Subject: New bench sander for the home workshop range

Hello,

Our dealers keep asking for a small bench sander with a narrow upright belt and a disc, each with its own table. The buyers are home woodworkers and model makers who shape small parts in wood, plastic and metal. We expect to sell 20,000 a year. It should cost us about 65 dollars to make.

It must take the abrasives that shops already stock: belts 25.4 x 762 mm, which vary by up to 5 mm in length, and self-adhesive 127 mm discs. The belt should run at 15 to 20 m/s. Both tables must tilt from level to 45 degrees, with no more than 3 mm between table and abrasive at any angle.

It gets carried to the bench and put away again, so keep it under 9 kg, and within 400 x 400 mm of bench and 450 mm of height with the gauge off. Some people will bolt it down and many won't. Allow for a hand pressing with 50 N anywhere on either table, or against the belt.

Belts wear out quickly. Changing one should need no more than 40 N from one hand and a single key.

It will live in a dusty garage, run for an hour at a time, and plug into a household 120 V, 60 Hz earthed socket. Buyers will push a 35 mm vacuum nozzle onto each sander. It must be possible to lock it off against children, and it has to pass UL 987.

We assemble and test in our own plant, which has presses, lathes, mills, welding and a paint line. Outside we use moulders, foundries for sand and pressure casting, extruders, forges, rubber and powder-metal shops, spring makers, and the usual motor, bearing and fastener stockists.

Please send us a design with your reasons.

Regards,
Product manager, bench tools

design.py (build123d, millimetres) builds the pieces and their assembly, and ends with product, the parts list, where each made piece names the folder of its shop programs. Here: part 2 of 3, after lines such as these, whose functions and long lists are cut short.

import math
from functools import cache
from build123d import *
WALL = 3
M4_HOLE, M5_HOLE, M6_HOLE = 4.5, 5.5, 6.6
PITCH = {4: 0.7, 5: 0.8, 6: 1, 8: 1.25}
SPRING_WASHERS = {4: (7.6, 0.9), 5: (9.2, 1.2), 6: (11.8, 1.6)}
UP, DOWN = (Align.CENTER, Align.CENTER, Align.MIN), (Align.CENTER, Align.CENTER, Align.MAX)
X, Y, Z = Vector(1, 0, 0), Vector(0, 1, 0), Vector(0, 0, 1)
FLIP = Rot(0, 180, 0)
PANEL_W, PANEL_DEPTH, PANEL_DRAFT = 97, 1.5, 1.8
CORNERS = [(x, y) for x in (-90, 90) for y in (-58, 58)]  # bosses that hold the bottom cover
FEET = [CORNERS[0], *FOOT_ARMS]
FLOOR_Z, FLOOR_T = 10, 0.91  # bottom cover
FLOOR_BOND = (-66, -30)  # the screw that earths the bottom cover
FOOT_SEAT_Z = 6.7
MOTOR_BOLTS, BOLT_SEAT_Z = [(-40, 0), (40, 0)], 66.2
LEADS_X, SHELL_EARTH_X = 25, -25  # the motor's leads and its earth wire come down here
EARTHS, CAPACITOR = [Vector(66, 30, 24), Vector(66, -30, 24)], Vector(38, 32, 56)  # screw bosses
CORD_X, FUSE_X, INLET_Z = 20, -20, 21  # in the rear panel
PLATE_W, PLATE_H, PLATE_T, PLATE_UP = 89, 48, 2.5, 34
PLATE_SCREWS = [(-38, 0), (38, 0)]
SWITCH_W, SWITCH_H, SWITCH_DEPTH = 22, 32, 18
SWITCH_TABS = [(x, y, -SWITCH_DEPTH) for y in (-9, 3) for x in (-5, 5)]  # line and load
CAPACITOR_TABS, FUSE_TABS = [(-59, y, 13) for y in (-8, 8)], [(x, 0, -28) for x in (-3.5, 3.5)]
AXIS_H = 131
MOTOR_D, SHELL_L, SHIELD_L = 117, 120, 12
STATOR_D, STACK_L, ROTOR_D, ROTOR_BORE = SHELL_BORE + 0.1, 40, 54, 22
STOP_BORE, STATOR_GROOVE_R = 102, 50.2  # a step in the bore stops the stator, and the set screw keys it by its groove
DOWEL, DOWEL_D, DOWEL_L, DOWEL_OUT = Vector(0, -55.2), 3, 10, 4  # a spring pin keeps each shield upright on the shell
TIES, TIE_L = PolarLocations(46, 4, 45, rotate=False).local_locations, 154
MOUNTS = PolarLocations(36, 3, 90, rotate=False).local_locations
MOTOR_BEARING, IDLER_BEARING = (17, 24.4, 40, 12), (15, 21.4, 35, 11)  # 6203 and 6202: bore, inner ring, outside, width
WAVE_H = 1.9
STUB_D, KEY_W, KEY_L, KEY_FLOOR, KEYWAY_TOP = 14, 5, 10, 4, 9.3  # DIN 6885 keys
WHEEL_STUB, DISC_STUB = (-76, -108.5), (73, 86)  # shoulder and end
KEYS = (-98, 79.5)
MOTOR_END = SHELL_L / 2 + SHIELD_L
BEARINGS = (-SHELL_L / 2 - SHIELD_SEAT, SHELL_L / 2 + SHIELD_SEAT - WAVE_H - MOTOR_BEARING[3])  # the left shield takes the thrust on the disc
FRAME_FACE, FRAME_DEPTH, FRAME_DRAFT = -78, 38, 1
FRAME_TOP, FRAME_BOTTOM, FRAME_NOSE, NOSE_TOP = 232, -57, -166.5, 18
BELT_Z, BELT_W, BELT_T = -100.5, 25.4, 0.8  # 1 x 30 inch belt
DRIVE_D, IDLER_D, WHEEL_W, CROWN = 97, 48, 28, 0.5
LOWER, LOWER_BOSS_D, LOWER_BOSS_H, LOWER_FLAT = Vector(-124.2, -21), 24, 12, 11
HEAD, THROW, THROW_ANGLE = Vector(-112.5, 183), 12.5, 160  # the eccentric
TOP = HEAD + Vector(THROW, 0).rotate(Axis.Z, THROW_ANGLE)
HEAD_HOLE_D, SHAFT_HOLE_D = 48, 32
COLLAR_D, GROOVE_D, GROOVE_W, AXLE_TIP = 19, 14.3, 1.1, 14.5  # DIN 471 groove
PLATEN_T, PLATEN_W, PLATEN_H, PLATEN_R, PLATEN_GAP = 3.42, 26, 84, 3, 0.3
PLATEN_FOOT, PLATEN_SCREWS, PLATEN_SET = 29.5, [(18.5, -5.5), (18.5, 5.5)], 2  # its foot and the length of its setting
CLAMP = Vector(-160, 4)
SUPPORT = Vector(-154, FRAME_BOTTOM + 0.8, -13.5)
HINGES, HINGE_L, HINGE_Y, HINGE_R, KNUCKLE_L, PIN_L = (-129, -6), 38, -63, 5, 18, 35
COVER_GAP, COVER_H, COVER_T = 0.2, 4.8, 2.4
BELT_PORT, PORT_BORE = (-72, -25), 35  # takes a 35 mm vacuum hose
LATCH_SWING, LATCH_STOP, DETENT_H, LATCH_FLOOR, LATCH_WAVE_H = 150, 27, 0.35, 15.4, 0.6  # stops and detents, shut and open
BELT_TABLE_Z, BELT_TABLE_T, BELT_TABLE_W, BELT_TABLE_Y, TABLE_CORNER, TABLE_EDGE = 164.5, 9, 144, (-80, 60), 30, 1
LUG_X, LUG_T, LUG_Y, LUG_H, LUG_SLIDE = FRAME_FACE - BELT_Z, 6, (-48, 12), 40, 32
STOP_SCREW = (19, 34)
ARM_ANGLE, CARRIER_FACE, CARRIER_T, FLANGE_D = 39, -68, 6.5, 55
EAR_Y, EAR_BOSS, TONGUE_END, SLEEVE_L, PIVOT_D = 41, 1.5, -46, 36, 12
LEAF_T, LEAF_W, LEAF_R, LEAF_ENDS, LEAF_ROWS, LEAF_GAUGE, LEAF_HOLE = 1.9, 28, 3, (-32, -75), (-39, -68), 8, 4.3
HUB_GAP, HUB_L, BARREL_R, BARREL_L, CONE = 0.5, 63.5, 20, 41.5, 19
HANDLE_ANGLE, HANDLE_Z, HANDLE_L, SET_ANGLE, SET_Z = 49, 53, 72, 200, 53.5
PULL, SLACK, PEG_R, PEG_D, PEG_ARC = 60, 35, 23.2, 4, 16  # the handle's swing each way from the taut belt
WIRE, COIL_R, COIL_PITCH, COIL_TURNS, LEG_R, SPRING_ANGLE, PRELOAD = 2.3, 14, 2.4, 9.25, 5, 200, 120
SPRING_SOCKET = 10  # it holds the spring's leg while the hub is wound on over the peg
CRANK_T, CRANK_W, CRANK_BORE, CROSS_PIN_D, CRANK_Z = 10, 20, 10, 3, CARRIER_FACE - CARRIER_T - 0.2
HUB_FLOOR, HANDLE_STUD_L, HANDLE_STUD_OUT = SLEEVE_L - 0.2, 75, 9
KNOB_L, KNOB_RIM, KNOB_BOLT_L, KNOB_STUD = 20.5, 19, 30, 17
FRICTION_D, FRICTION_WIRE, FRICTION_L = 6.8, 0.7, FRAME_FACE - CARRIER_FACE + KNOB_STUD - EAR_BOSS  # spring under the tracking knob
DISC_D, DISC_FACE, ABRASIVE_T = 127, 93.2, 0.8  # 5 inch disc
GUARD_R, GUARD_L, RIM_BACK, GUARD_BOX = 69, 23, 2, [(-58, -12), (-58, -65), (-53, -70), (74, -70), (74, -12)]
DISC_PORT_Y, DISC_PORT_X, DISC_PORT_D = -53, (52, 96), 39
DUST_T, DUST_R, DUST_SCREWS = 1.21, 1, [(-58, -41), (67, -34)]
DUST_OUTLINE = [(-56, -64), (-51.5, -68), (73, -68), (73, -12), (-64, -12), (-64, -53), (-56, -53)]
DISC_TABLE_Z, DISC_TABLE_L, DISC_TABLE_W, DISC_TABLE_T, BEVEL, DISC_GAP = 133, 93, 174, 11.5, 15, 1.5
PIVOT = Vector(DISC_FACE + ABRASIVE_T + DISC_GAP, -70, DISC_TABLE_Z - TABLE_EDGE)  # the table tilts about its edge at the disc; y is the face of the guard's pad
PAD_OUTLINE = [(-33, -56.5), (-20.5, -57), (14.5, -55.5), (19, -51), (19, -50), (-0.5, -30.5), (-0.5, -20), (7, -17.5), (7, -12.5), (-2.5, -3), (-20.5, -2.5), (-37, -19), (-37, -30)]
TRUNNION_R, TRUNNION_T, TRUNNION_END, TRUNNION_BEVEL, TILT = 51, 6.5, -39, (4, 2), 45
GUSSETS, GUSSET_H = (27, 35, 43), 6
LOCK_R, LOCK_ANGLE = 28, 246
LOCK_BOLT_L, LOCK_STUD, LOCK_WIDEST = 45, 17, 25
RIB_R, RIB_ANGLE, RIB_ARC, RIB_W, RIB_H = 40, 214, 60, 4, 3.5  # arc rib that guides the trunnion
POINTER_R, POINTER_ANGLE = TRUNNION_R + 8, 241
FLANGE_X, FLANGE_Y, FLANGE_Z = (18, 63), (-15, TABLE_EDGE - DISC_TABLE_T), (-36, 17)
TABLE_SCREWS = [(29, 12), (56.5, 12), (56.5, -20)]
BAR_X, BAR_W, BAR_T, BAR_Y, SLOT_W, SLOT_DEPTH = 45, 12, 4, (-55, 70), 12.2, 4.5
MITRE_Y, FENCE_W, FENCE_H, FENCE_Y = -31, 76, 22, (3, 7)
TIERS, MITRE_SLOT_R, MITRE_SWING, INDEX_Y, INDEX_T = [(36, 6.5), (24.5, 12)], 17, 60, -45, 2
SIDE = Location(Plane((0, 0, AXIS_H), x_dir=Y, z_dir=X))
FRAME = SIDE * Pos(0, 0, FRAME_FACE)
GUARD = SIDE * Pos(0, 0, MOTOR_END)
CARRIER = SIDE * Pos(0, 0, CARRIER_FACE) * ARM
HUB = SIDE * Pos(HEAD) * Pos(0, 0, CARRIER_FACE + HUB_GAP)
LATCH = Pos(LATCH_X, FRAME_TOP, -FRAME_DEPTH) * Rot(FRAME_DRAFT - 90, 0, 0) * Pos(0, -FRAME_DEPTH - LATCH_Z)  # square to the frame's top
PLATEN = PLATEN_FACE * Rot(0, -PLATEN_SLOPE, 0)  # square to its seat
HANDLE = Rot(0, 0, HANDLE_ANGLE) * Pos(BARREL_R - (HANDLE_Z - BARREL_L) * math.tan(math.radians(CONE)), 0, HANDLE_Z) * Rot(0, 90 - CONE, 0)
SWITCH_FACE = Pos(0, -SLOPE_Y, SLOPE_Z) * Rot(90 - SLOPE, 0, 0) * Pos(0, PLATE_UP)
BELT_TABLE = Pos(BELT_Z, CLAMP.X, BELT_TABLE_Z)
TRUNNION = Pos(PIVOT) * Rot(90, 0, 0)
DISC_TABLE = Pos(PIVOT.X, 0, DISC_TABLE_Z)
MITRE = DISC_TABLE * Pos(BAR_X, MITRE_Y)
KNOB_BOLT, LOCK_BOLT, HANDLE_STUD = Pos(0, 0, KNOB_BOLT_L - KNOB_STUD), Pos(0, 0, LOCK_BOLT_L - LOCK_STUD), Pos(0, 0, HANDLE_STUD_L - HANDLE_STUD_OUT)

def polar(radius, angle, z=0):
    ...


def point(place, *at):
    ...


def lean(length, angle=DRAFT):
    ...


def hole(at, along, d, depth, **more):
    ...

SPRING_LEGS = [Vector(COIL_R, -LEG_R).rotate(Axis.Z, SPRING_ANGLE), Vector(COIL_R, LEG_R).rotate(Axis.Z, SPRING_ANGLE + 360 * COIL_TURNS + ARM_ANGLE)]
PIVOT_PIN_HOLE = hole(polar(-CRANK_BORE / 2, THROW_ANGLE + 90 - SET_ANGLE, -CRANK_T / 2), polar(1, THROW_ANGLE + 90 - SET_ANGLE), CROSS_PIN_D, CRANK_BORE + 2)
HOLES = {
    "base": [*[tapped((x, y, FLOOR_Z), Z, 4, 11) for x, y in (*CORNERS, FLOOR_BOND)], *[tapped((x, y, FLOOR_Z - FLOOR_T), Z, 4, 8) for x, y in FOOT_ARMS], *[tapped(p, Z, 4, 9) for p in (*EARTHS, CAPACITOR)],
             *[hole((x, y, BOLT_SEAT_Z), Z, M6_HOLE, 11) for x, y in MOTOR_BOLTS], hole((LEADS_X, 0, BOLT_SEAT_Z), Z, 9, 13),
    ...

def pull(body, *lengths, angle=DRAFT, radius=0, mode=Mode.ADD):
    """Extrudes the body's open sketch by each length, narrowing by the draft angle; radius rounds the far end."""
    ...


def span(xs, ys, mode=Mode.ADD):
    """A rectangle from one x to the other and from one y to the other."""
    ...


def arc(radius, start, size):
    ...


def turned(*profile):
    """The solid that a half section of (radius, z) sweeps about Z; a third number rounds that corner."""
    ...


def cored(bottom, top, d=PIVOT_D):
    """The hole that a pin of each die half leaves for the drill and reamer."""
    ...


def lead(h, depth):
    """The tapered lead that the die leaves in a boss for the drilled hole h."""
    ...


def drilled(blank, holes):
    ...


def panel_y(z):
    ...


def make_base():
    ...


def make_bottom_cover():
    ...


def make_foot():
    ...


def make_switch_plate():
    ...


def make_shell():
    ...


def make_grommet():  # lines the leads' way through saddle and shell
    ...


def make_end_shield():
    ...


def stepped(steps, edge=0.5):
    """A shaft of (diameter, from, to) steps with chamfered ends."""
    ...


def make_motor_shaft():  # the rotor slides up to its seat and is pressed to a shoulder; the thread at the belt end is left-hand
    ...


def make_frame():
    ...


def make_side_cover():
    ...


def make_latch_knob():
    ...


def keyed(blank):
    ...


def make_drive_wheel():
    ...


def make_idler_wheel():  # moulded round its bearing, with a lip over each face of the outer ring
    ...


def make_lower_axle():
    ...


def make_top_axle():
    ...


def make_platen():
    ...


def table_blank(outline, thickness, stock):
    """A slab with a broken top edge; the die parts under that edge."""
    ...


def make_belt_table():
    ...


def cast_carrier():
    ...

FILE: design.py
def make_carrier():
    return drilled(cast_carrier(), HOLES["carrier"])


LEAF_HOLES = [(x, y) for y in LEAF_ROWS for x in (-LEAF_GAUGE, LEAF_GAUGE)]


def make_tracking_leaf():
    with BuildPart() as leaf:
        with BuildSketch() as flat:
            span((-LEAF_W / 2, LEAF_W / 2), LEAF_ENDS)
            fillet(flat.vertices(), LEAF_R)
            with Locations(*LEAF_HOLES):
                Circle(LEAF_HOLE / 2, mode=Mode.SUBTRACT)
        extrude(amount=LEAF_T)
    return leaf.part


def handle_lead():
    return lead(hole(polar(17, HANDLE_ANGLE, HANDLE_Z - 1.5), polar(-1, HANDLE_ANGLE), 4, 10), 10)


def cast_hub():
    r, nose, floor, peg = FLANGE_D / 2, BARREL_R - lean(HUB_L - BARREL_L, CONE), HUB_FLOOR, 90 + ARM_ANGLE
    swing = PULL + SLACK + PEG_ARC - 1
    with BuildPart() as room:
        add(turned((0, 0), (18, 0), (17, BARREL_L), (12.5, HUB_L - 9), (10, HUB_L - 9), (9.3, floor), (0, floor)))
        for angle, width, z in ((HANDLE_ANGLE, 11, HANDLE_Z - 8.5), (SET_ANGLE, 9, SET_Z - 5), (math.degrees(math.atan2(SPRING_LEGS[1].Y, SPRING_LEGS[1].X)), 7.5, floor)):
            with BuildSketch(Plane.XY.offset(z)):  # bosses for the handle, the set screw and the spring's leg
                with PolarLocations(14, 1, angle):
                    Rectangle(12, width)
            pull(room, 20, angle=-2, mode=Mode.SUBTRACT)
    with BuildPart() as hub:
        add(turned((0, 0), (r, 0), (r - 0.3, 7.5, 1.2), (BARREL_R + 0.9, 7.5, 4), (BARREL_R, BARREL_L), (nose, HUB_L, 1.2), (0, HUB_L)))
        add([room.part, cored(floor, HUB_L), handle_lead()], mode=Mode.SUBTRACT)
        with Locations(SPRING_LEGS[1] + Z * floor):  # a funnel leads the spring's leg into its hole
            add(turned((0, 0), (2.4, 0), (1.6, 1.5), (1.25, SPRING_SOCKET), (0, SPRING_SOCKET)), mode=Mode.SUBTRACT)
        with BuildSketch():  # the carrier's peg runs in the first groove
            SlotArc(arc(PEG_R, peg - PULL + 0.5, swing), PEG_D + 0.6)
            SlotArc(arc(PEG_R, peg - PULL + swing + 24, 312 - swing), PEG_D + 0.6)
        pull(hub, 5.2, angle=3, radius=0.6, mode=Mode.SUBTRACT)
    return hub.part


def make_hub():
    return drilled(cast_hub(), HOLES["hub"])


PIVOT_END, PIVOT_FLAT = CARRIER_FACE + HUB_GAP + HUB_L - 0.5 - CRANK_Z, 5
PIVOT_STEPS = [(CRANK_BORE + 0.01, 0.3 - CRANK_T, 0), (PIVOT_D - 0.05, 0, PIVOT_END)]
FLAT_Z, FLAT_W = CARRIER_FACE + HUB_GAP + SET_Z - CRANK_Z, 8


def make_pivot_shaft():
    with BuildPart() as shaft:
        add(stepped(PIVOT_STEPS))
        with Locations((PIVOT_FLAT + 2, 0, FLAT_Z)):  # flat for the set screw
            Box(4, PIVOT_D, FLAT_W, mode=Mode.SUBTRACT)
    return drilled(shaft.part, [PIVOT_PIN_HOLE])


def crank_blank():
    with BuildPart() as crank:
        with BuildSketch():
            with Locations((THROW / 2, 0)):
                SlotCenterToCenter(THROW, CRANK_W)
        extrude(amount=-CRANK_T)
    return crank.part


def make_crank():  # a cross pin sets it on the pivot shaft and carries the torque
    return drilled(crank_blank(), HOLES["crank"])


SPRING_FOOT, SPRING_COIL, SPRING_LEG = -5, 4.2, 14  # the bend of its foot seats on the carrier


def make_torsion_spring():
    top, half = SPRING_COIL + COIL_PITCH * COIL_TURNS, WIRE / 2 + 0.02
    with BuildPart() as leg:
        with BuildLine(Plane.YZ.offset(COIL_R)) as path:
            FilletPolyline((-LEG_R, -LEG_R - SPRING_LEG), (-LEG_R, 0), (0.01, 0), radius=LEG_R)
        with BuildSketch(Plane(path.line @ 0, z_dir=Z)):
            Circle(WIRE / 2)
        sweep()
    with BuildPart() as spring:
        add(turned(*[(COIL_R + s * half, z) for s, z in ((-1, SPRING_COIL - half), (1, SPRING_COIL - half), (1, top + half), (-1, top + half))]))
        with Locations(Pos(0, 0, SPRING_COIL), Rot(0, 0, 360 * COIL_TURNS) * Pos(0, 0, top) * Rot(180, 0, 0)):
            add(leg.part)
        split(bisect_by=Plane.XY.offset(SPRING_FOOT))
    return spring.part


def make_handle():
    with BuildPart() as handle:
        add(turned((0, 0), (6.5, 0), (6.6, 4), (7.2, 4.5), (8.8, HANDLE_L - 1.5), (8.7, HANDLE_L, 1.2), (0, HANDLE_L)))
        with Locations(HANDLE_STUD):
            add(make_stud(), mode=Mode.SUBTRACT)
    return handle.part


def make_friction_spring():
    return ring(FRICTION_D - 2 * FRICTION_WIRE, FRICTION_D, FRICTION_L)


def small_knob(thread):
    with BuildPart() as knob:
        with BuildSketch(Plane.XZ):
            with BuildLine():
                Polyline((1, KNOB_L), (0, KNOB_L), (0, 0), (7.5, 0), (8.5, KNOB_RIM))
                TangentArc((1, KNOB_L), (8.5, KNOB_RIM), tangent=(1, 0))
            make_face()
        revolve(axis=Axis.Z)
        with BuildSketch(Plane.XY.offset(-1)):  # flutes for the fine knurl
            with PolarLocations(8.4, 14):
                Circle(1.3)
        pull(knob, KNOB_L - 2, angle=2, mode=Mode.SUBTRACT)
        with Locations(KNOB_BOLT):
            add(make_hex_bolt(thread, KNOB_BOLT_L), mode=Mode.SUBTRACT)
    return knob.part


def make_tracking_knob():
    return small_knob(5)


def make_mitre_knob():
    return small_knob(4)


# ---------------------------------------------------------------- disc unit

def guard_outline(inset):
    with BuildSketch() as outline:
        Circle(GUARD_R)
        Polygon(*GUARD_BOX)
        span((-68.5, 0), (-54.5, -12))
        if inset:
            offset(amount=-inset, kind=Kind.INTERSECTION)
            span((-70, -57.5), (-31, -10), mode=Mode.SUBTRACT)
            Circle(GUARD_R - inset)
    return outline.sketch


def port_bore():
    with BuildPart() as bore:
        with BuildSketch(Plane((DISC_PORT_X[1], DISC_PORT_Y, WALL), z_dir=X)):
            Circle(PORT_BORE / 2)
        pull(bore, DISC_PORT_X[0] + 6 - DISC_PORT_X[1], angle=1)
        with BuildSketch(Plane((DISC_PORT_X[1] - 22, DISC_PORT_Y, WALL), x_dir=Y, z_dir=X)):  # bars keep fingers out
            with GridLocations(12, 0, 2, 1):
                Rectangle(2, PORT_BORE)
        pull(bore, -20, angle=-1, mode=Mode.SUBTRACT)
    return bore.part

def guard_pad():
    """The pad that the trunnion is clamped to, about the table's pivot."""
    back = MOTOR_END + WALL - PIVOT.X
    with BuildPart() as pad:
        with BuildSketch():
            Polygon(*PAD_OUTLINE)
        extrude(amount=-6)
        with BuildSketch(Plane.XZ):
            Polygon((-40, 1), (-40, -5), (back, -5.5), (20, -4.5), (20, 1))
        extrude(amount=60, both=True, mode=Mode.INTERSECT)
        with BuildSketch():
            SlotArc(arc(RIB_R, RIB_ANGLE, RIB_ARC), RIB_W)
        pull(pad, RIB_H, angle=5)
    return pad.part


def cast_guard():
    parting, (closed, mouth), r = Plane.XY.offset(WALL), DISC_PORT_X, DISC_PORT_D / 2
    with BuildPart() as room:
        with BuildSketch(parting):
            add(guard_outline(3.3))
        pull(room, 2 * GUARD_L, angle=-1.3)
        with BuildSketch(Plane.XY.offset(GUARD_L)):  # bosses for the dust cover's screws
            with Locations(*[(x + math.copysign(5, x), y) for x, y in DUST_SCREWS]):
                SlotCenterToCenter(10, 7.5)
        pull(room, -GUARD_L, angle=-1.5, mode=Mode.SUBTRACT)
    with BuildPart() as guard:
        with BuildSketch(parting):
            add(guard_outline(0))
        pull(guard, GUARD_L - WALL, angle=1)
        with BuildSketch(parting):
            add(guard_outline(0))
        pull(guard, -WALL, angle=12)
        with BuildSketch(Plane.XY.offset(GUARD_L)):  # above the dust cover the rim stands back, so that the abrasive is proud of it
            span((-2 * GUARD_R, 2 * GUARD_R), (GUARD_BOX[0][1] + 1, 2 * GUARD_R))
        pull(guard, -RIM_BACK, angle=10, mode=Mode.SUBTRACT)
        with Locations(Plane((0, DISC_PORT_Y, WALL), z_dir=X)):
            add(turned((0, closed), (r - 4, closed + 2), (r, closed + 6), (r, mouth), (0, mouth)))
        with Locations(GUARD.inverse() * TRUNNION):
            add(guard_pad())
        add([room.part, port_bore()], mode=Mode.SUBTRACT)
        with BuildSketch():
            Circle(SHAFT_HOLE_D / 2)
            with Locations(TIES):
                Circle(5)
        pull(guard, WALL, angle=3, mode=Mode.SUBTRACT)
    return guard.part


def make_disc_guard():
    return drilled(cast_guard(), HOLES["guard"])


DISC_HUB, DISC_SEAT, DISC_HUB_R, HUB_STEP, RECESS_R, DISC_RIM = DISC_STUB[0] - DISC_FACE, DISC_STUB[1] + 0.5 - DISC_FACE, 12, -10, 11, -7


def cast_disc(stock=0.0):
    r = DISC_D / 2
    with BuildPart() as disc:
        add(turned((STUB_D / 2 - 1.6 * stock, DISC_HUB - stock), (DISC_HUB_R + 0.5 * stock, DISC_HUB - stock), (DISC_HUB_R + 1.2 * stock, HUB_STEP), (14.3, HUB_STEP), (14.6, -3.2, 1),
                   (r - 3, -3.2, 1), (r - 2.6, DISC_RIM), (r + 0.6 * stock, DISC_RIM), (r + 1.2 * stock, stock), (RECESS_R - 0.6 * stock, stock),
                   (RECESS_R - 1.4 * stock, DISC_SEAT + stock), (STUB_D / 2 - 2.8 * stock, DISC_SEAT + stock)))
        with BuildSketch(Plane.XY.offset(-3)):
            with PolarLocations(r / 2 + 5.5, 6, 30):
                Rectangle(r - 15, 2.8)
        pull(disc, -3.5, angle=4)
    return disc.part


def make_backing_disc():
    return keyed(cast_disc())


def make_dust_cover():
    with BuildPart() as cover:
        with BuildSketch() as flat:
            Polygon(*DUST_OUTLINE)
            fillet(flat.vertices(), DUST_R)
            with Locations(*DUST_SCREWS):
                Circle(M4_HOLE / 2, mode=Mode.SUBTRACT)
        extrude(amount=DUST_T)
    return cover.part

def cast_disc_table(stock=0.0):
    half, left, right = DISC_TABLE_W / 2, BAR_X - SLOT_W / 2, BAR_X + SLOT_W / 2
    with BuildSketch() as outline:
        Polygon((0, -half), (DISC_TABLE_L - 25, -half), (DISC_TABLE_L, TABLE_CORNER - half), (DISC_TABLE_L, half - TABLE_CORNER), (DISC_TABLE_L - 25, half), (0, half))
        fillet(outline.vertices(), 1.5)
    with BuildPart() as table:
        add(table_blank(outline.sketch, DISC_TABLE_T, stock))
        with BuildSketch(Plane.XY.offset(-DISC_TABLE_T)):  # ribbed underside
            add(offset(outline.sketch, -WALL, kind=Kind.INTERSECTION, mode=Mode.PRIVATE))
            span((0, BEVEL - 2), (-half, half), mode=Mode.SUBTRACT)
            span((1, BEVEL), (PIVOT.Y - 2, PIVOT.Y + 8))  # the tilted table passes over the guard's pad
            span((left - 3, right + 3), (-half, half), mode=Mode.SUBTRACT)
            with GridLocations(0, 2 * abs(HOLES["disc table"][2]["at"].Y), 1, 2), Locations((DISC_TABLE_L / 2, 0)):
                Rectangle(DISC_TABLE_L, 2.5, mode=Mode.SUBTRACT)
            with Locations(*[(h["at"].X, h["at"].Y) for h in HOLES["disc table"]]):
                Circle(4.5, mode=Mode.SUBTRACT)
        pull(table, DISC_TABLE_T - 3.5, angle=3, radius=0.8, mode=Mode.SUBTRACT)
        with BuildSketch(Plane.XY.offset(-DISC_TABLE_T)):
            span((left, right), (WALL - half, half - WALL))
        pull(table, DISC_TABLE_T - SLOT_DEPTH - WALL, angle=4, radius=0.8, mode=Mode.SUBTRACT)
        add([lead(h, 8) for h in HOLES["disc table"]], mode=Mode.SUBTRACT)
        with BuildSketch(Plane.XZ):
            Polygon((-1.5, -0.5), (-1.5, -DISC_TABLE_T), (BEVEL, -DISC_TABLE_T))
            Polygon((left + 1.5 * stock, stock - SLOT_DEPTH), (right - 1.5 * stock, stock - SLOT_DEPTH), (right - 0.7 * stock, 1), (left + 0.7 * stock, 1))
        extrude(amount=half + 1, both=True, mode=Mode.SUBTRACT)
    return table.part


def make_disc_table():
    return drilled(cast_disc_table(), HOLES["disc table"])


SPOT_D, SPOT_Y = 10.5, FLANGE_Y[0] + 0.4


def trunnion_face(inset=0.0):
    """A flat round plate with a bevelled rim."""
    (wide, deep), top = TRUNNION_BEVEL, TRUNNION_T - inset
    return turned((0, 0), (TRUNNION_R + wide, 0), (TRUNNION_R + wide, top - 2 * deep), (TRUNNION_R - wide, top), (0, top))


def cast_trunnion(stock=0.0):
    with BuildPart() as ticks:  # scale, a tick each 5 degrees
        with BuildSketch(Plane.XY.offset(TRUNNION_T)):
            for degrees in range(0, TILT + 1, 5):
                with Locations(Rot(0, 0, POINTER_ANGLE + degrees)):
                    span((TRUNNION_R - (5 if degrees % 15 else 8), TRUNNION_R + 1), (-0.35, 0.35))
        extrude(amount=-TRUNNION_T / 2)
        add(trunnion_face(0.3), mode=Mode.SUBTRACT)
    with BuildPart() as trunnion:
        with BuildSketch():
            Circle(TRUNNION_R)
            span((TRUNNION_END, TRUNNION_R), (-2 * TRUNNION_R, FLANGE_Y[0]), mode=Mode.INTERSECT)
        pull(trunnion, TRUNNION_T, angle=3)
        add(trunnion_face(), mode=Mode.INTERSECT)
        add(ticks.part, mode=Mode.SUBTRACT)
        with BuildSketch(Plane.XY):
            span(FLANGE_X, (FLANGE_Y[0] - 0.5, FLANGE_Y[1] + 1))
        pull(trunnion, *FLANGE_Z, angle=1)
        for x in GUSSETS:  # gussets under the flange
            for z, width, high in ((0, 5, GUSSET_H), (FLANGE_Z[0] + 2, 3.5, 0.5)):
                with BuildSketch(Plane.XY.offset(z)):
                    span((x - width / 2, x + width / 2), (FLANGE_Y[0] - high, FLANGE_Y[0] + 1))
            loft(ruled=True)
        if not stock:
            split(bisect_by=Plane.XZ.offset(-FLANGE_Y[1]))
        with BuildSketch():
            SlotArc(arc(LOCK_R, LOCK_ANGLE - 1, TILT + 2), M6_HOLE)
        pull(trunnion, TRUNNION_T, angle=-3, mode=Mode.SUBTRACT)
        with BuildSketch():  # groove for the guard's rib: its ends stop the table
            SlotArc(arc(RIB_R, RIB_ANGLE, RIB_ARC + TILT), RIB_W + 0.4)
        pull(trunnion, RIB_H + 0.3, angle=5, mode=Mode.SUBTRACT)
    return trunnion.part


def make_trunnion():
    with BuildPart() as trunnion:
        add(cast_trunnion())
        with Locations(*[Plane((x, SPOT_Y, z), z_dir=-Y) for x, z in TABLE_SCREWS]):
            Cylinder(SPOT_D / 2, 2, align=UP, mode=Mode.SUBTRACT)
            Cylinder(M5_HOLE / 2, 10, mode=Mode.SUBTRACT)
    return trunnion.part


def make_pointer():
    with BuildPart() as pointer:
        with BuildSketch() as flat:
            Circle(6)
            Polygon((4.5, -3.9), (7.6, -0.4), (7.6, 0.4), (4.5, 3.9))
        pull(pointer, 3, angle=2)
        Cylinder(2.15, 3, align=UP, mode=Mode.SUBTRACT)
    return pointer.part


def lock_dome(inset=0.0):
    rim, face = (16.5 - inset, LOCK_WIDEST), (10.5 - inset / 2, 35 - inset)
    with BuildPart() as dome:
        with BuildSketch(Plane.XZ):
            with BuildLine():
                Polyline(face, (0, face[1]), (0, LOCK_WIDEST), rim)
                TangentArc(rim, face, tangent=(0, 1))
            make_face()
        revolve(axis=Axis.Z)
    return dome.part


def make_lock_knob():
    with BuildPart() as flutes:  # six shallow flutes run from the face over the rim
        with BuildSketch(Plane.XY.offset(LOCK_WIDEST + 1)):
            with PolarLocations(17, 6, -12):
                SlotOverall(20, 4.6)
        pull(flutes, 12, angle=-3)
        add(lock_dome(1), mode=Mode.SUBTRACT)
    with BuildPart() as knob:
        with BuildSketch(Plane.XZ):
            with BuildLine():
                Polyline((16.5, LOCK_WIDEST), (0, LOCK_WIDEST), (0, 0), (6.5, 0), (7, 18), (9.5, 22), (9.7, 24), (12.6, 24), (13, 18.5), (15, 18.5))
                TangentArc((16.5, LOCK_WIDEST), (15, 18.5), tangent=(0, -1))
            make_face()
        revolve(axis=Axis.Z)
        add(lock_dome())
        add([flutes.part, LOCK_BOLT * make_hex_bolt(6, LOCK_BOLT_L)], mode=Mode.SUBTRACT)
    return knob.part


def make_mitre_bar():
    with BuildPart() as bar:
        with BuildSketch():
            span((-BAR_W / 2, BAR_W / 2), BAR_Y)
        extrude(amount=-BAR_T)
    return drilled(bar.part, HOLES["bar"])


def make_mitre_head():
    slot = arc(MITRE_SLOT_R, 270 - MITRE_SWING, 2 * MITRE_SWING)
    with BuildPart() as head:
        with BuildSketch():
            span((-FENCE_W / 2, FENCE_W / 2), FENCE_Y)
        pull(head, FENCE_H, angle=0.6, radius=1)
        for r, high in TIERS:
            with BuildSketch():
                Circle(r)
                span((-r, r), (FENCE_Y[0] + 1, r), mode=Mode.SUBTRACT)
            pull(head, high)
        with BuildSketch():  # cored from below
            Circle(TIERS[0][0] - 2.4)
            Circle(MITRE_SLOT_R + 4.8, mode=Mode.SUBTRACT)
            span((-FENCE_W, FENCE_W), (FENCE_Y[0], FENCE_W), mode=Mode.SUBTRACT)
            span((-1, 1), (-FENCE_W, 0), mode=Mode.SUBTRACT)
        pull(head, TIERS[0][1] - 2.2, angle=2, mode=Mode.SUBTRACT)
        with BuildSketch():
            Circle(MITRE_SLOT_R - 5)
            span((-22.3, 22.3), (-4, FENCE_Y[0]))
            span((-FENCE_W, FENCE_W), (FENCE_Y[0], FENCE_W), mode=Mode.SUBTRACT)
            Circle(2.6, mode=Mode.SUBTRACT)
            span((-1, 1), (-MITRE_SLOT_R, FENCE_Y[0]), mode=Mode.SUBTRACT)
        pull(head, TIERS[1][1] - 2.5, angle=1, mode=Mode.SUBTRACT)
        with BuildSketch(Plane.XY.offset(TIERS[1][1])):
            SlotArc(slot, M4_HOLE)
        pull(head, -TIERS[1][1], angle=-1, mode=Mode.SUBTRACT)
        Cylinder(2.5, 3, align=DOWN)  # pivot peg
        with BuildSketch(Plane.XY.offset(TIERS[0][1])):  # scale, a tick each 5 degrees
            for degrees in range(-MITRE_SWING, MITRE_SWING + 1, 5):
                length = 3 if degrees % 15 else 6
                with PolarLocations(TIERS[0][0] - 1 - length / 2, 1, 270 + degrees):
                    Rectangle(length, 0.6)
        extrude(amount=-0.3, mode=Mode.SUBTRACT)
    return head.part


def make_mitre_index():
    with BuildPart() as index:
        with BuildSketch():
            with Locations((0, 2)):
                RectangleRounded(10, 13, 2)
        pull(index, INDEX_T, angle=2)
        with BuildSketch(Plane.XY.offset(INDEX_T)):
            Polygon((4, 4.6), (3.4, 6.4), (0.4, 8.3), (-0.4, 8.3), (-3.4, 6.4), (-4, 4.6))
        pull(index, 6.5, angle=1)
        Cylinder(2.15, INDEX_T, align=UP, mode=Mode.SUBTRACT)
    return index.part


# ---------------------------------------------------------------- bought parts

def ring(bore, outside, high):
    return turned((bore / 2, 0), (outside / 2, 0), (outside / 2, high), (bore / 2, high))


def shank(d, length):
    tip = min(0.12 * d, 0.6)
    return turned((0, 0), (0, -length), (d / 2 - tip, -length), (d / 2, tip - length), (d / 2, 0))


def hexagon(d, high):
    """A chamfered hexagon for the thread d, standing on z = 0."""
    flats = {4: 7, 5: 8, 6: 10, 8: 13}[d]
    with BuildPart() as body:
        with BuildSketch():
            RegularPolygon(flats / 2, 6, major_radius=False)
        extrude(amount=high)
        add(turned((0, 0), (flats / 2, 0), (0.6 * flats, 0.08 * flats), (0.6 * flats, high - 0.08 * flats), (flats / 2, high), (0, high)), mode=Mode.INTERSECT)
    return body.part


def socket(flats, top, depth):
    with BuildPart() as key:
        with BuildSketch(Plane.XY.offset(top)):
            RegularPolygon(flats / 2, 6, major_radius=False)
        extrude(amount=-depth)
    return key.part


@cache
def make_pan_screw(d, length):  # ISO 7045
    r, high = {4: (4, 3.1), 5: (4.75, 3.7), 6: (6, 4.6)}[d]
    with BuildPart() as screw:
        Cylinder(r, high, align=UP)
        fillet(screw.edges().sort_by(Axis.Z)[-1], 0.55 * high)
        add(shank(d, length))
        with BuildSketch(Plane.XY.offset(high)):
            Rectangle(1.1 * d, 0.22 * d)
            Rectangle(0.22 * d, 1.1 * d)
        extrude(amount=-0.55 * high, mode=Mode.SUBTRACT)
    return screw.part


@cache
def make_cap_screw(d, length):  # ISO 4762
    with BuildPart() as screw:
        Cylinder(0.75 * d + 0.5, d, align=UP)
        chamfer(screw.edges().sort_by(Axis.Z)[-1], 0.08 * d)
        add(shank(d, length))
        add(socket(d - 1, d, 0.55 * d), mode=Mode.SUBTRACT)
    return screw.part


@cache
def make_hex_bolt(d, length):  # ISO 4017
    return hexagon(d, {4: 2.8, 5: 3.5, 6: 4, 8: 5.3}[d]) + shank(d, length)


def make_set_screw(d, length):  # ISO 4026
    return shank(d, length) - socket(d / 2, 0, d / 2)


def make_nut(d):  # ISO 4032
    return hexagon(d, {4: 3.2, 8: 6.8}[d]) - Cylinder(d / 2, 20)


def make_spring_washer(d):  # DIN 127 B, pressed flat
    outside, high = SPRING_WASHERS[d]
    return ring(d + 0.1, outside, high) - Pos(outside / 2, 0) * Box(outside / 2, 0.3, 3 * high)


def make_stud():
    return shank(8, HANDLE_STUD_L)


def make_shoulder_screw():  # ISO 7379, 8 x 16
    return turned((0, -11), (2.4, -11), (3, -10.4), (3, -2.6), (2.3, -2.6), (2.3, 0), (4, 0), (4, 16), (6.5, 16), (6.5, 21), (6, 21.5), (0, 21.5)) - socket(4, 21.5, 3.3)


def make_bearing_rings(bore, inner, outside, width):
    """Inner and outer ring, with a vee between them for the row of balls."""
    track = [(inner / 2 - deep, width / 2 + z) for deep, z in ((0, -width / 2), (0, -2), (1, 0), (0, 2), (0, width / 2))]
    seats = [[(r + edge, width), (r, width - 0.3), (r, 0.3), (r + edge, 0)] for r, edge in ((bore / 2, 0.3), (outside / 2, -0.3))]
    return turned(*seats[0], *track), turned(*seats[1], *[(r + 0.1, z) for r, z in track])


def make_wave_washer(bore, outside, thickness, high):
    with BuildPart() as washer:
        crest = (high - thickness) / 2
        edges = [Edge.make_spline([polar(r, a, crest + crest * math.cos(math.radians(3 * a))) for a in range(0, 360, 10)], periodic=True) for r in (bore / 2, outside / 2)]
        extrude(Face.make_surface_from_curves(*edges), amount=thickness, dir=Z)
    return washer.part


def make_circlip():  # DIN 471, 15 x 1
    with BuildPart() as clip:
        with BuildSketch():
            with Locations((0, 0.4)):
                Circle(8.9)
            span((-5, 5), (-10.2, 0))
            Circle(GROOVE_D / 2, mode=Mode.SUBTRACT)
            span((-1.6, 1.6), (-11, 0), mode=Mode.SUBTRACT)
            with Locations((-3.3, -8.4), (3.3, -8.4)):
                Circle(0.85, mode=Mode.SUBTRACT)
        extrude(amount=1)
    return clip.part


def make_key():  # DIN 6885 A
    with BuildPart() as key:
        with BuildSketch(Plane.YZ):
            SlotOverall(KEY_L, KEY_W, rotation=90)
        extrude(amount=KEY_W)
    return key.part


def make_spring_pin(d, length):  # ISO 8752
    return ring(0.6 * d, d, length) - Pos(0, -d / 2) * Box(0.12 * d, d, length, align=UP)


def make_stator():
    half = STACK_L / 2
    with BuildPart() as stator:
        add(turned((27.4, -half), (30, -half), (30, -half - 18), (42, -half - 18), (42, -half), (STATOR_D / 2, -half),
                   (STATOR_D / 2, half), (42, half), (42, half + 18), (30, half + 18), (30, half), (27.4, half)))
        with Locations(TIES):
            Cylinder(2.6, STACK_L, mode=Mode.SUBTRACT)
        with BuildSketch():  # groove for the set screw
            span((-3.1, 3.1), (-STATOR_GROOVE_R, -STATOR_D))
        extrude(amount=half, both=True, mode=Mode.SUBTRACT)
    return stator.part


def make_rotor():
    r, half = ROTOR_D / 2, STACK_L / 2
    return turned((ROTOR_BORE / 2, -half), (18, -half), (18, -half - 7), (r - 1, -half - 7), (r, -half), (r, half), (r - 1, half + 7), (18, half + 7), (18, half), (ROTOR_BORE / 2, half))


def make_switch_body():
    with BuildPart() as body:
        with BuildSketch():
            RectangleRounded(SWITCH_W + 5, SWITCH_H + 10, 2)
        extrude(amount=2)
        with BuildSketch(Plane.YZ.offset(-12.5)):  # cheeks that guard the paddle
            with BuildLine():
                Polyline((2, 13), (-4, 14))
                ThreePointArc((-4, 14), (-12, 10), (-17, 2))
                Polyline((-17, 2), (18, 2), (17, 5))
                ThreePointArc((17, 5), (8, 7), (2, 13))
            make_face()
        extrude(amount=25)
        Box(SWITCH_W - 0.2, SWITCH_H - 0.2, SWITCH_DEPTH, align=DOWN)
        with BuildSketch(Plane.YZ):  # snap wedges
            Polygon((15.5, -PLATE_T), (16.6, -PLATE_T - 0.3), (15.5, -11))
            mirror(about=Plane.YZ)
        extrude(amount=5, both=True)
        with Locations((0, 0, -6)):
            Box(19, SWITCH_H - 2, 30, align=UP, mode=Mode.SUBTRACT)
        with Locations((0, 0, 2)):
            Box(19, 50, 30, align=UP, mode=Mode.SUBTRACT)
        Cylinder(1.05, 21, rotation=(0, 90, 0), mode=Mode.SUBTRACT)
        with Locations(*SWITCH_TABS):
            Box(6.3, 0.8, 8, align=DOWN)
    return body.part


def make_switch_paddle():
    with BuildPart() as paddle:
        with BuildSketch(Plane.YZ):
            Polygon((-14, 0), (0, -2), (13.5, 1), (13.5, 5), (6, 6), (3.5, 11), (-3.5, 11), (-6, 5), (-14, 3))
        extrude(amount=9, both=True)
        Cylinder(1, 20.6, rotation=(0, 90, 0))
        with Locations((0, 0, 11)):
            Box(10, 3, 8, align=DOWN, mode=Mode.SUBTRACT)
    return paddle.part


def make_switch_key():
    with BuildPart() as key:
        with Locations((0, 0, 11)):
            Box(17, 9, 6, align=UP)
            fillet(key.edges().group_by(Axis.Z)[-1], 1.5)
            Box(10, 3, 8, align=DOWN)
    return key.part


def make_capacitor():
    with BuildPart() as capacitor:
        with BuildSketch():
            with Locations((-33, 0)):
                RectangleRounded(52, 38, 2)
        extrude(amount=26)
        with BuildSketch():
            with Locations((-4, 0)):
                SlotOverall(18, 10)
            Circle(2.2, mode=Mode.SUBTRACT)
        extrude(amount=2.5)
        with Locations(*CAPACITOR_TABS):
            Box(16, 6.3, 0.8)
    return capacitor.part


def make_ring_terminal():
    with BuildPart() as terminal:
        with BuildSketch():
            Circle(4)
            span((0, 6.8), (-1.4, 1.4))
            Circle(2.15, mode=Mode.SUBTRACT)
        extrude(amount=0.75)
        with Locations(Plane((6.2, 0, 1.65), z_dir=X)):
            add(ring(1.8, 3.3, 4.8))
    return terminal.part


def make_terminal_sleeve():
    with BuildPart() as sleeve:
        with Locations(Plane((7, 0, 1.65), z_dir=X)):
            add(ring(3.36, 4.3, 10))
    return sleeve.part


def make_cord_bush():
    with BuildPart() as bush:
        add(turned((4, 7.2), (4, -10.8), (6.1, -10.8), (7.5, -3.1), (6.9, -3.1), (6.9, 0), (8.5, 0), (8.5, 6.4), (7.7, 7.2)))
        with Locations((0, 7.2), (0, -7.2)):
            Box(20, 2, 12, align=DOWN, mode=Mode.SUBTRACT)
        Box(20, 15, 30, mode=Mode.INTERSECT)
    return bush.part


def make_fuse_holder():
    with BuildPart() as holder:
        add(turned((0, -28), (6, -28), (6, -10.8), (7.5, -3.1), (6.9, -3.1), (6.9, 0), (8.5, 0), (8.5, 3), (6, 3), (6, 9, 1), (0, 9)))
        with Locations((0, 7.2), (0, -7.2)):
            Box(20, 2, 12, align=DOWN, mode=Mode.SUBTRACT)
        with Locations((0, 0, 9)):
            Box(8, 1.2, 1.5, align=DOWN, mode=Mode.SUBTRACT)
        with Locations(*FUSE_TABS):
            Box(0.5, 4.8, 7, align=DOWN)
    return holder.part


def make_plug():  # NEMA 5-15P
    with BuildPart() as plug:
        for z, size in ((0, (26, 27, 7.8)), (5, (26, 27, 7.8)), (26, (14.8, 12.8, 5)), (46, (9.8, 9.8, 4.8))):
            with BuildSketch(Plane.XY.offset(z)):
                RectangleRounded(*size)
        loft(ruled=True)
        Cylinder(3.9, 86, align=UP)
    return plug.part


def make_plug_pins():
    with BuildPart() as pins:
        with Locations((-6.35, 5.2), (6.35, 5.2)):
            Box(1.52, 6.35, 17.5, align=DOWN)
        with Locations((0, -6.69)):
            Cylinder(4.75 / 2, 20.6, align=DOWN)
    return pins.part

def belt_outline(grow):
    """The outline round the three wheels, grown by so much."""
    wheels = [(Vector(), DRIVE_D / 2 + grow), (TOP, IDLER_D / 2 + grow), (LOWER, IDLER_D / 2 + grow)]
    touches = []
    for (a, ra), (b, rb) in zip(wheels, wheels[1:] + wheels[:1]):
        out = (b - a).normalized().rotate(Axis.Z, -math.degrees(math.acos((ra - rb) / (b - a).length)))
        touches += [a + out * ra, b + out * rb]
    with BuildSketch() as outline:
        with BuildLine():
            for start, end, on in zip(touches[::2], touches[1::2], touches[2::2] + touches[:1]):
                Line(start, end)
                TangentArc(end, on, tangent=end - start)
        make_face()
    return outline.sketch


def make_belt():
    with BuildPart() as belt:
        with BuildSketch():
            add(belt_outline(BELT_T))
            add(belt_outline(0), mode=Mode.SUBTRACT)
        extrude(amount=BELT_W / 2, both=True)
    return belt.part


def make_abrasive():
    return Cylinder(DISC_D / 2, ABRASIVE_T, align=UP)


if __name__ == "__main__":
    def side(z, centre=(0, 0)):
        return SIDE * Pos(centre) * Pos(0, 0, z)

    SHIELDS = [side(-SHELL_L / 2) * FLIP, side(SHELL_L / 2)]
    SWITCH, MOTOR_ENDS = SWITCH_FACE * Pos(0, 0, PLATE_T), [side(WHEEL_STUB[1] - 0.5) * FLIP, side(DISC_STUB[1] + 0.5)]
    TRACKER, MITRE_KNOB = CARRIER * Pos(0, EAR_Y, FRAME_FACE - CARRIER_FACE + KNOB_STUD), MITRE * Pos(0, -MITRE_SLOT_R, TIERS[1][1] + 1)
    LOCK, POINTER = TRUNNION * Pos(polar(LOCK_R, LOCK_ANGLE, TRUNNION_T)), TRUNNION * Pos(polar(POINTER_R, POINTER_ANGLE)) * Rot(0, 0, POINTER_ANGLE + 180)
    TABLE_SEATS = [TRUNNION * Pos(x, SPOT_Y, z) * Rot(90, 0, 0) for x, z in TABLE_SCREWS]
    SUPPORT_AT = point(FRAME, SUPPORT)
    STOP_AT = point(BELT_TABLE, *STOP_SCREW)
    BUSH, FUSE = [Pos(x, panel_y(INLET_Z), INLET_Z) * Rot(PANEL_DRAFT - 90, 0, 0) for x in (CORD_X, FUSE_X)]
    PLUG = Pos(-130, 260, 13.5) * Rot(0, 0, 40) * Rot(90, 0, 0)
    SHELL_BOTTOM, CAN, BOND = Pos(0, 0, AXIS_H - MOTOR_D / 2) * Rot(180, 0, 0), Pos(CAPACITOR) * Rot(180, 0, 0), Pos(*FLOOR_BOND, FLOOR_Z - FLOOR_T) * FLIP
    EARTH_SEATS = [*[Pos(p) * FLIP for p in EARTHS], SHELL_BOTTOM * Pos(SHELL_EARTH_X, 0)]

    DUST_SEATS = [GUARD * Pos(x, y, GUARD_L + DUST_T) for x, y in DUST_SCREWS]
    TERMINALS = [place * Pos(0, 0, 0.5) for place in EARTH_SEATS]
    MOTOR_SEATS, LEAF_SEATS = [Pos(x, y, BOLT_SEAT_Z) * FLIP for x, y in MOTOR_BOLTS], [CARRIER * Pos(x, y, LEAF_T) for x, y in LEAF_HOLES]
    FRAME_SEATS, GUARD_SEATS = [FRAME * p * Pos(0, 0, -WALL) * FLIP for p in MOUNTS], [GUARD * p * Pos(0, 0, WALL) for p in MOUNTS]
    TIE_SEATS, PLATEN_SEATS = [place * p * Pos(0, 0, SHIELD_L) for place in SHIELDS for p in TIES], [FRAME * PLATEN * Pos(x, y, PLATEN_T) for x, y in PLATEN_SCREWS]
    IDLERS = [side(BELT_Z, centre) for centre in (LOWER, TOP)]
    SPRING, CRANK, LATCH_WASHER = CARRIER * Rot(0, 0, SPRING_ANGLE), side(CRANK_Z, HEAD) * Rot(0, 0, THROW_ANGLE), FRAME * LATCH * Pos(0, 0, LATCH_FLOOR)
    shield, idler, foot, key, circlip, pin = make_end_shield(), make_idler_wheel(), make_foot(), make_key(), make_circlip(), make_spring_pin(4, PIN_L)
    spring4, spring5, spring6 = [make_spring_washer(d) for d in SPRING_WASHERS]
    motor_inner, motor_outer = make_bearing_rings(*MOTOR_BEARING)
    idler_inner, idler_outer = make_bearing_rings(*IDLER_BEARING)
    washer4, washer5, washer6, end_washer, tie_nut = ring(4.3, 9, 0.8), ring(5.3, 10, 1), ring(6.4, 12, 1.6), ring(5.3, 20, 1.2), make_nut(4)

    assembly = Compound(children=[
        Location() * make_base(),  # Base-1
        Pos(0, 0, FLOOR_Z - FLOOR_T) * make_bottom_cover(),  # Bottom cover-1
        *[Pos(x, y) * foot for x, y in FEET],  # Foot
        *[Pos(x, y, FOOT_SEAT_Z) * FLIP * washer4 for x, y in FEET],  # Foot washer
        *[Pos(x, y, FOOT_SEAT_Z - 0.8) * FLIP * make_pan_screw(4, 10) for x, y in FEET],  # Foot screw
        *[place * make_pan_screw(4, 8) for place in (BOND * Pos(0, 0, 0.5), *[Pos(x, y, FLOOR_Z - FLOOR_T) * FLIP for x, y in CORNERS[1:]])],  # Bottom cover screw
        SWITCH_FACE * make_switch_plate(),  # Switch plate-1
        *[SWITCH * Pos(x, y) * make_pan_screw(4, 10) for x, y in PLATE_SCREWS],  # Plate screw
        SWITCH * make_switch_body(),  # Switch body-1
        SWITCH * make_switch_paddle(),  # Switch paddle-1
        SWITCH * make_switch_key(),  # Switch key-1
        CAN * make_capacitor(),  # Capacitor-1
        CAN * Pos(0, 0, 2.5) * make_pan_screw(4, 10),  # Capacitor screw-1
        *[place * ring(4.3, 8, 0.5) for place in (*EARTH_SEATS, BOND, *DUST_SEATS)],  # Toothed washer
        *[place * make_ring_terminal() for place in TERMINALS],  # Earth terminal
        *[place * make_terminal_sleeve() for place in TERMINALS],  # Terminal sleeve
        *[place * Pos(0, 0, 0.75) * make_pan_screw(4, 6) for place in TERMINALS],  # Earth screw
        FUSE * make_fuse_holder(),  # Fuse holder-1
        BUSH * make_cord_bush(),  # Strain relief bush-1
        PLUG * make_plug(),  # Mains plug-1
        PLUG * make_plug_pins(),  # Plug pins-1
        SIDE * make_shell(),  # Motor shell-1
        SIDE * make_stator(),  # Motor stator-1
        SHELL_BOTTOM * Pos(0, 0, STATOR_GROOVE_R + 8 - MOTOR_D / 2) * make_set_screw(6, 8),  # Stator set screw-1
        *[place * Pos(DOWEL + Z * (DOWEL_OUT - DOWEL_L)) * make_spring_pin(DOWEL_D, DOWEL_L) for place in SHIELDS],  # Shield pin
        Pos(LEADS_X, 0, AXIS_H - MOTOR_D / 2) * make_grommet(),  # Lead grommet-1
        *[place * shield for place in SHIELDS],  # End shield
        *[side(TIE_L / 2) * p * shank(4, TIE_L) for p in TIES],  # Tie rod
        *[place * spring4 for place in TIE_SEATS],  # Tie spring washer
        *[place * Pos(0, 0, 0.9) * tie_nut for place in TIE_SEATS],  # Tie nut
        *[place * washer6 for place in MOTOR_SEATS],  # Motor washer
        *[place * Pos(0, 0, 1.6) * spring6 for place in MOTOR_SEATS],  # Motor spring washer
        *[place * Pos(0, 0, 3.2) * make_cap_screw(6, 16) for place in MOTOR_SEATS],  # Motor screw
        SIDE * make_motor_shaft(),  # Motor shaft-1
        SIDE * make_rotor(),  # Motor rotor-1
        *[side(z) * motor_inner for z in BEARINGS],  # Motor bearing inner
        *[side(z) * motor_outer for z in BEARINGS],  # Motor bearing outer
        side(BEARINGS[1] + MOTOR_BEARING[3]) * make_wave_washer(33.2, 39.6, 0.5, WAVE_H),  # Wave washer-1
        *[side(z, (KEY_FLOOR, 0)) * key for z in KEYS],  # Parallel key
        *[place * end_washer for place in MOTOR_ENDS],  # Shaft washer
        *[place * Pos(0, 0, 1.2) * spring5 for place in MOTOR_ENDS],  # Shaft spring washer
        MOTOR_ENDS[0] * Pos(0, 0, 2.4) * make_pan_screw(5, 16),  # Wheel screw-1
        MOTOR_ENDS[1] * Pos(0, 0, 2.4) * make_pan_screw(5, 16),  # Disc screw-1
        FRAME * make_frame(),  # Frame-1
        *[place * spring6 for place in FRAME_SEATS],  # Frame spring washer
        *[place * Pos(0, 0, 1.6) * make_pan_screw(6, 20) for place in FRAME_SEATS],  # Frame screw
        side(BELT_Z) * make_drive_wheel(),  # Drive wheel-1
        *[place * idler for place in IDLERS],  # Idler wheel
        *[place * Pos(0, 0, -5.5) * idler_inner for place in IDLERS],  # Idler bearing inner
        *[place * Pos(0, 0, -5.5) * idler_outer for place in IDLERS],  # Idler bearing outer
        *[place * Pos(0, 0, -6.55) * circlip for place in IDLERS],  # Circlip
        IDLERS[0] * Pos(0, 0, 5.5) * make_lower_axle(),  # Lower axle-1
        FRAME * Pos(LOWER + (-PIVOT_D / 2 - 4.98, 0, LOWER_BOSS_H / 2)) * Rot(0, -90, 0) * make_set_screw(5, 5),  # Axle set screw-1
        side(BELT_Z) * make_belt(),  # Sanding belt-1
        FRAME * PLATEN * make_platen(),  # Platen-1
        *[place * washer4 for place in PLATEN_SEATS],  # Platen washer
        *[place * Pos(0, 0, 0.8) * spring4 for place in PLATEN_SEATS],  # Platen spring washer
        *[place * Pos(0, 0, 1.7) * make_cap_screw(4, 12) for place in PLATEN_SEATS],  # Platen screw
        FRAME * Pos(0, 0, -FRAME_DEPTH - COVER_GAP) * make_side_cover(),  # Side cover-1
        *[FRAME * Pos(x - PIN_L / 2, HINGE_Y, -FRAME_DEPTH) * Rot(0, 90, 0) * pin for x in HINGES],  # Hinge pin
        FRAME * LATCH * make_latch_knob(),  # Latch knob-1
        LATCH_WASHER * make_wave_washer(8.2, 14, 0.15, LATCH_WAVE_H),  # Latch spring washer-1
        FRAME * LATCH * make_shoulder_screw(),  # Latch screw-1
        Pos(SUPPORT_AT.X, SUPPORT_AT.Y, 5.3) * FLIP * make_hex_bolt(8, 80),  # Support bolt-1
        Pos(SUPPORT_AT) * FLIP * make_nut(8),  # Support nut-1
        BELT_TABLE * make_belt_table(),  # Belt table-1
        Pos(STOP_AT.X, STOP_AT.Y, AXIS_H + NOSE_TOP + 11.45) * make_set_screw(4, 12),  # Table stop screw-1
        side(FRAME_FACE + LUG_T, CLAMP) * ring(6.6, 22, 2),  # Clamp washer-1
        side(FRAME_FACE + LUG_T + 2, CLAMP) * make_cap_screw(6, 20),  # Clamp screw-1
        CARRIER * make_carrier(),  # Carrier-1
        CARRIER * make_tracking_leaf(),  # Tracking leaf-1
        *[place * washer4 for place in LEAF_SEATS],  # Leaf washer
        *[place * Pos(0, 0, 0.8) * spring4 for place in LEAF_SEATS],  # Leaf spring washer
        *[place * Pos(0, 0, 1.7) * make_pan_screw(4, 10) for place in LEAF_SEATS],  # Leaf screw
        TRACKER * make_tracking_knob(),  # Tracking knob-1
        TRACKER * KNOB_BOLT * make_hex_bolt(5, KNOB_BOLT_L),  # Tracking screw-1
        TRACKER * Pos(0, 0, -FRICTION_L) * make_friction_spring(),  # Friction spring-1
        SPRING * make_torsion_spring(),  # Torsion spring-1
        HUB * make_hub(),  # Hub-1
        HUB * Pos(polar(PIVOT_FLAT + 10, SET_ANGLE, SET_Z)) * Rot(0, 0, SET_ANGLE) * Rot(0, 90, 0) * make_set_screw(6, 10),  # Hub set screw-1
        HUB * HANDLE * make_handle(),  # Handle-1
        HUB * HANDLE * HANDLE_STUD * make_stud(),  # Handle stud-1
        side(CRANK_Z, HEAD) * Rot(0, 0, SET_ANGLE) * make_pivot_shaft(),  # Pivot shaft-1
        CRANK * make_crank(),  # Crank-1
        CRANK * Pos(0, CRANK_W / 2, -CRANK_T / 2) * Rot(90, 0, 0) * make_spring_pin(CROSS_PIN_D, CRANK_W),  # Crank pin-1
        IDLERS[1] * Pos(0, 0, 5.5) * make_top_axle(),  # Top axle-1
        GUARD * make_disc_guard(),  # Disc guard-1
        *[place * spring6 for place in GUARD_SEATS],  # Guard spring washer
        *[place * Pos(0, 0, 1.6) * make_pan_screw(6, 16) for place in GUARD_SEATS],  # Guard screw
        side(DISC_FACE) * make_backing_disc(),  # Backing disc-1
        side(DISC_FACE) * make_abrasive(),  # Sanding disc-1
        GUARD * Pos(0, 0, GUARD_L) * make_dust_cover(),  # Dust cover-1
        *[place * Pos(0, 0, 0.5) * make_pan_screw(4, 8) for place in DUST_SEATS],  # Dust cover screw
        POINTER * make_pointer(),  # Pointer-1
        POINTER * Pos(0, 0, 3) * make_pan_screw(4, 8),  # Pointer screw-1
        DISC_TABLE * make_disc_table(),  # Disc table-1
        TRUNNION * make_trunnion(),  # Trunnion-1
        *[place * washer5 for place in TABLE_SEATS],  # Table washer
        *[place * Pos(0, 0, 1) * spring5 for place in TABLE_SEATS],  # Table spring washer
        *[place * Pos(0, 0, 2.2) * make_pan_screw(5, 12) for place in TABLE_SEATS],  # Table screw
        LOCK * ring(6.4, 18, 1.6),  # Lock washer-1
        LOCK * Pos(0, 0, 1.6) * make_lock_knob(),  # Lock knob-1
        LOCK * Pos(0, 0, 1.6) * LOCK_BOLT * make_hex_bolt(6, LOCK_BOLT_L),  # Lock screw-1
        MITRE * make_mitre_bar(),  # Mitre bar-1
        MITRE * make_mitre_head(),  # Mitre head-1
        MITRE_KNOB * Pos(0, 0, -1) * ring(4.3, 12, 1),  # Mitre washer-1
        MITRE_KNOB * make_mitre_knob(),  # Mitre knob-1
        MITRE_KNOB * KNOB_BOLT * make_hex_bolt(4, KNOB_BOLT_L),  # Mitre screw-1
        MITRE * Pos(0, INDEX_Y) * make_mitre_index(),  # Mitre index-1
        MITRE * Pos(0, INDEX_Y, INDEX_T) * make_pan_screw(4, 6),  # Index screw-1
    ])

    def made(folder, material, finish, **more):
        return {"folder": folder, "material": material, "finish": finish, **more}

    def unit(name, material, finish, grams, **more):
        return {"bought": name, "material": material, "finish": finish, "grams": grams, **more}

    def thread(male, d, start, end, **more):
        return {"male": male, "d": d, "pitch": PITCH[d], "from": Vector(start), "to": Vector(end), **more}

    def copies(name, count):
        return [f"{name}-{k + 1}" for k in range(count)]

    def joint(name, kind, on, moves, place, **more):
        """A joint about, or along, the z axis of place."""
        return {"name": name, "type": kind, "on": on, "moves": moves, "at": place.position, "axis": Plane(place).z_dir, **more}

    def put(names, way=None, travel=40):
        names = [names] if isinstance(names, str) else names
        return {"put": names} if way is None else {"put": names, "from": Plane(way).z_dir if isinstance(way, Location) else way, "travel": travel}

    def screwed(use, count, way, travel):
        return [put(copies(f"{use} {name}", count), way, travel) for name in ("washer", "spring washer", "screw")]

    def group(name, *steps):
        return {"group": name, "steps": list(steps)}

    def wire(colour, *through, d=2.2):
        return {"d": d, "finish": f"{colour} plastic", "through": [["machine", Vector(at), Vector(way).normalized()] for at, way in through]}

    CAST, BLACK, SILVER, DARK = "aluminium A380", "#232326 paint", "#b9b6a6 paint", "blackened steel"
    PLASTIC, PADDLE, BEHIND = "black plastic", "paddle switch with locking key, 2-pole, 125 V 15 A", -Plane(SWITCH).z_dir
    RING, MAINS = "crimp ring terminal M4, red, 0.5-1.5 mm2", "power cord SJT 18/3, 1.8 m, with moulded earthed 5-15P plug, 125 V 10 A"
    TABS = [point(SWITCH, x, y, z - 7) for x, y, z in SWITCH_TABS]
    CAN_TABS = [point(CAN, x - 7, y, z) for x, y, z in CAPACITOR_TABS]
    FUSE_ENDS, EARTH_ENDS = [point(FUSE, x, y, z - 6) for x, y, z in FUSE_TABS], [point(place, 17, 0, 1.7) for place in TERMINALS]
    CORD_END, LEAD_HOLE = point(BUSH, 0, 0, -16), Vector(LEADS_X, 0, AXIS_H - MOTOR_D / 2)
    LEADS = [[(LEAD_HOLE + polar(1.4, a, 17), -Z), (LEAD_HOLE + polar(1.4, a, -8), -Z)] for a in (210, 330, 90)]

    LEFT_AXLE, RIGHT_AXLE = Rot(0, -90, 0), Rot(0, 90, 0)

    product = {
        "name": "Benchtop 1 x 30 inch belt and 5 inch disc sander",
        "yearly": 20000,
        "pieces": {
            "Base": made("base", CAST, BLACK),
            "Bottom cover": made("bottom_cover", "galvanised steel DX51D", "zinc steel"),
            "Foot": made("foot", "rubber NR", "black rubber"),
            "Switch plate": made("switch_plate", "ABS V0", PLASTIC),
            "Motor shell": made("shell", "aluminium 6061-T6", SILVER),
            "End shield": made("end_shield", CAST, SILVER),
            "Lead grommet": made("grommet", "rubber EPDM", "black rubber"),
            "Motor shaft": made("motor_shaft", "steel C45", "steel"),
            "Frame": made("frame", CAST, BLACK),
            "Side cover": made("side_cover", "ABS", PLASTIC),
            "Latch knob": made("latch_knob", "ABS", PLASTIC),
            "Drive wheel": made("drive_wheel", CAST, "aluminium"),

            "Idler wheel": made("idler_wheel", "PA6-GF30", PLASTIC),
            "Lower axle": made("lower_axle", "free-cutting steel 11SMnPb30", DARK),
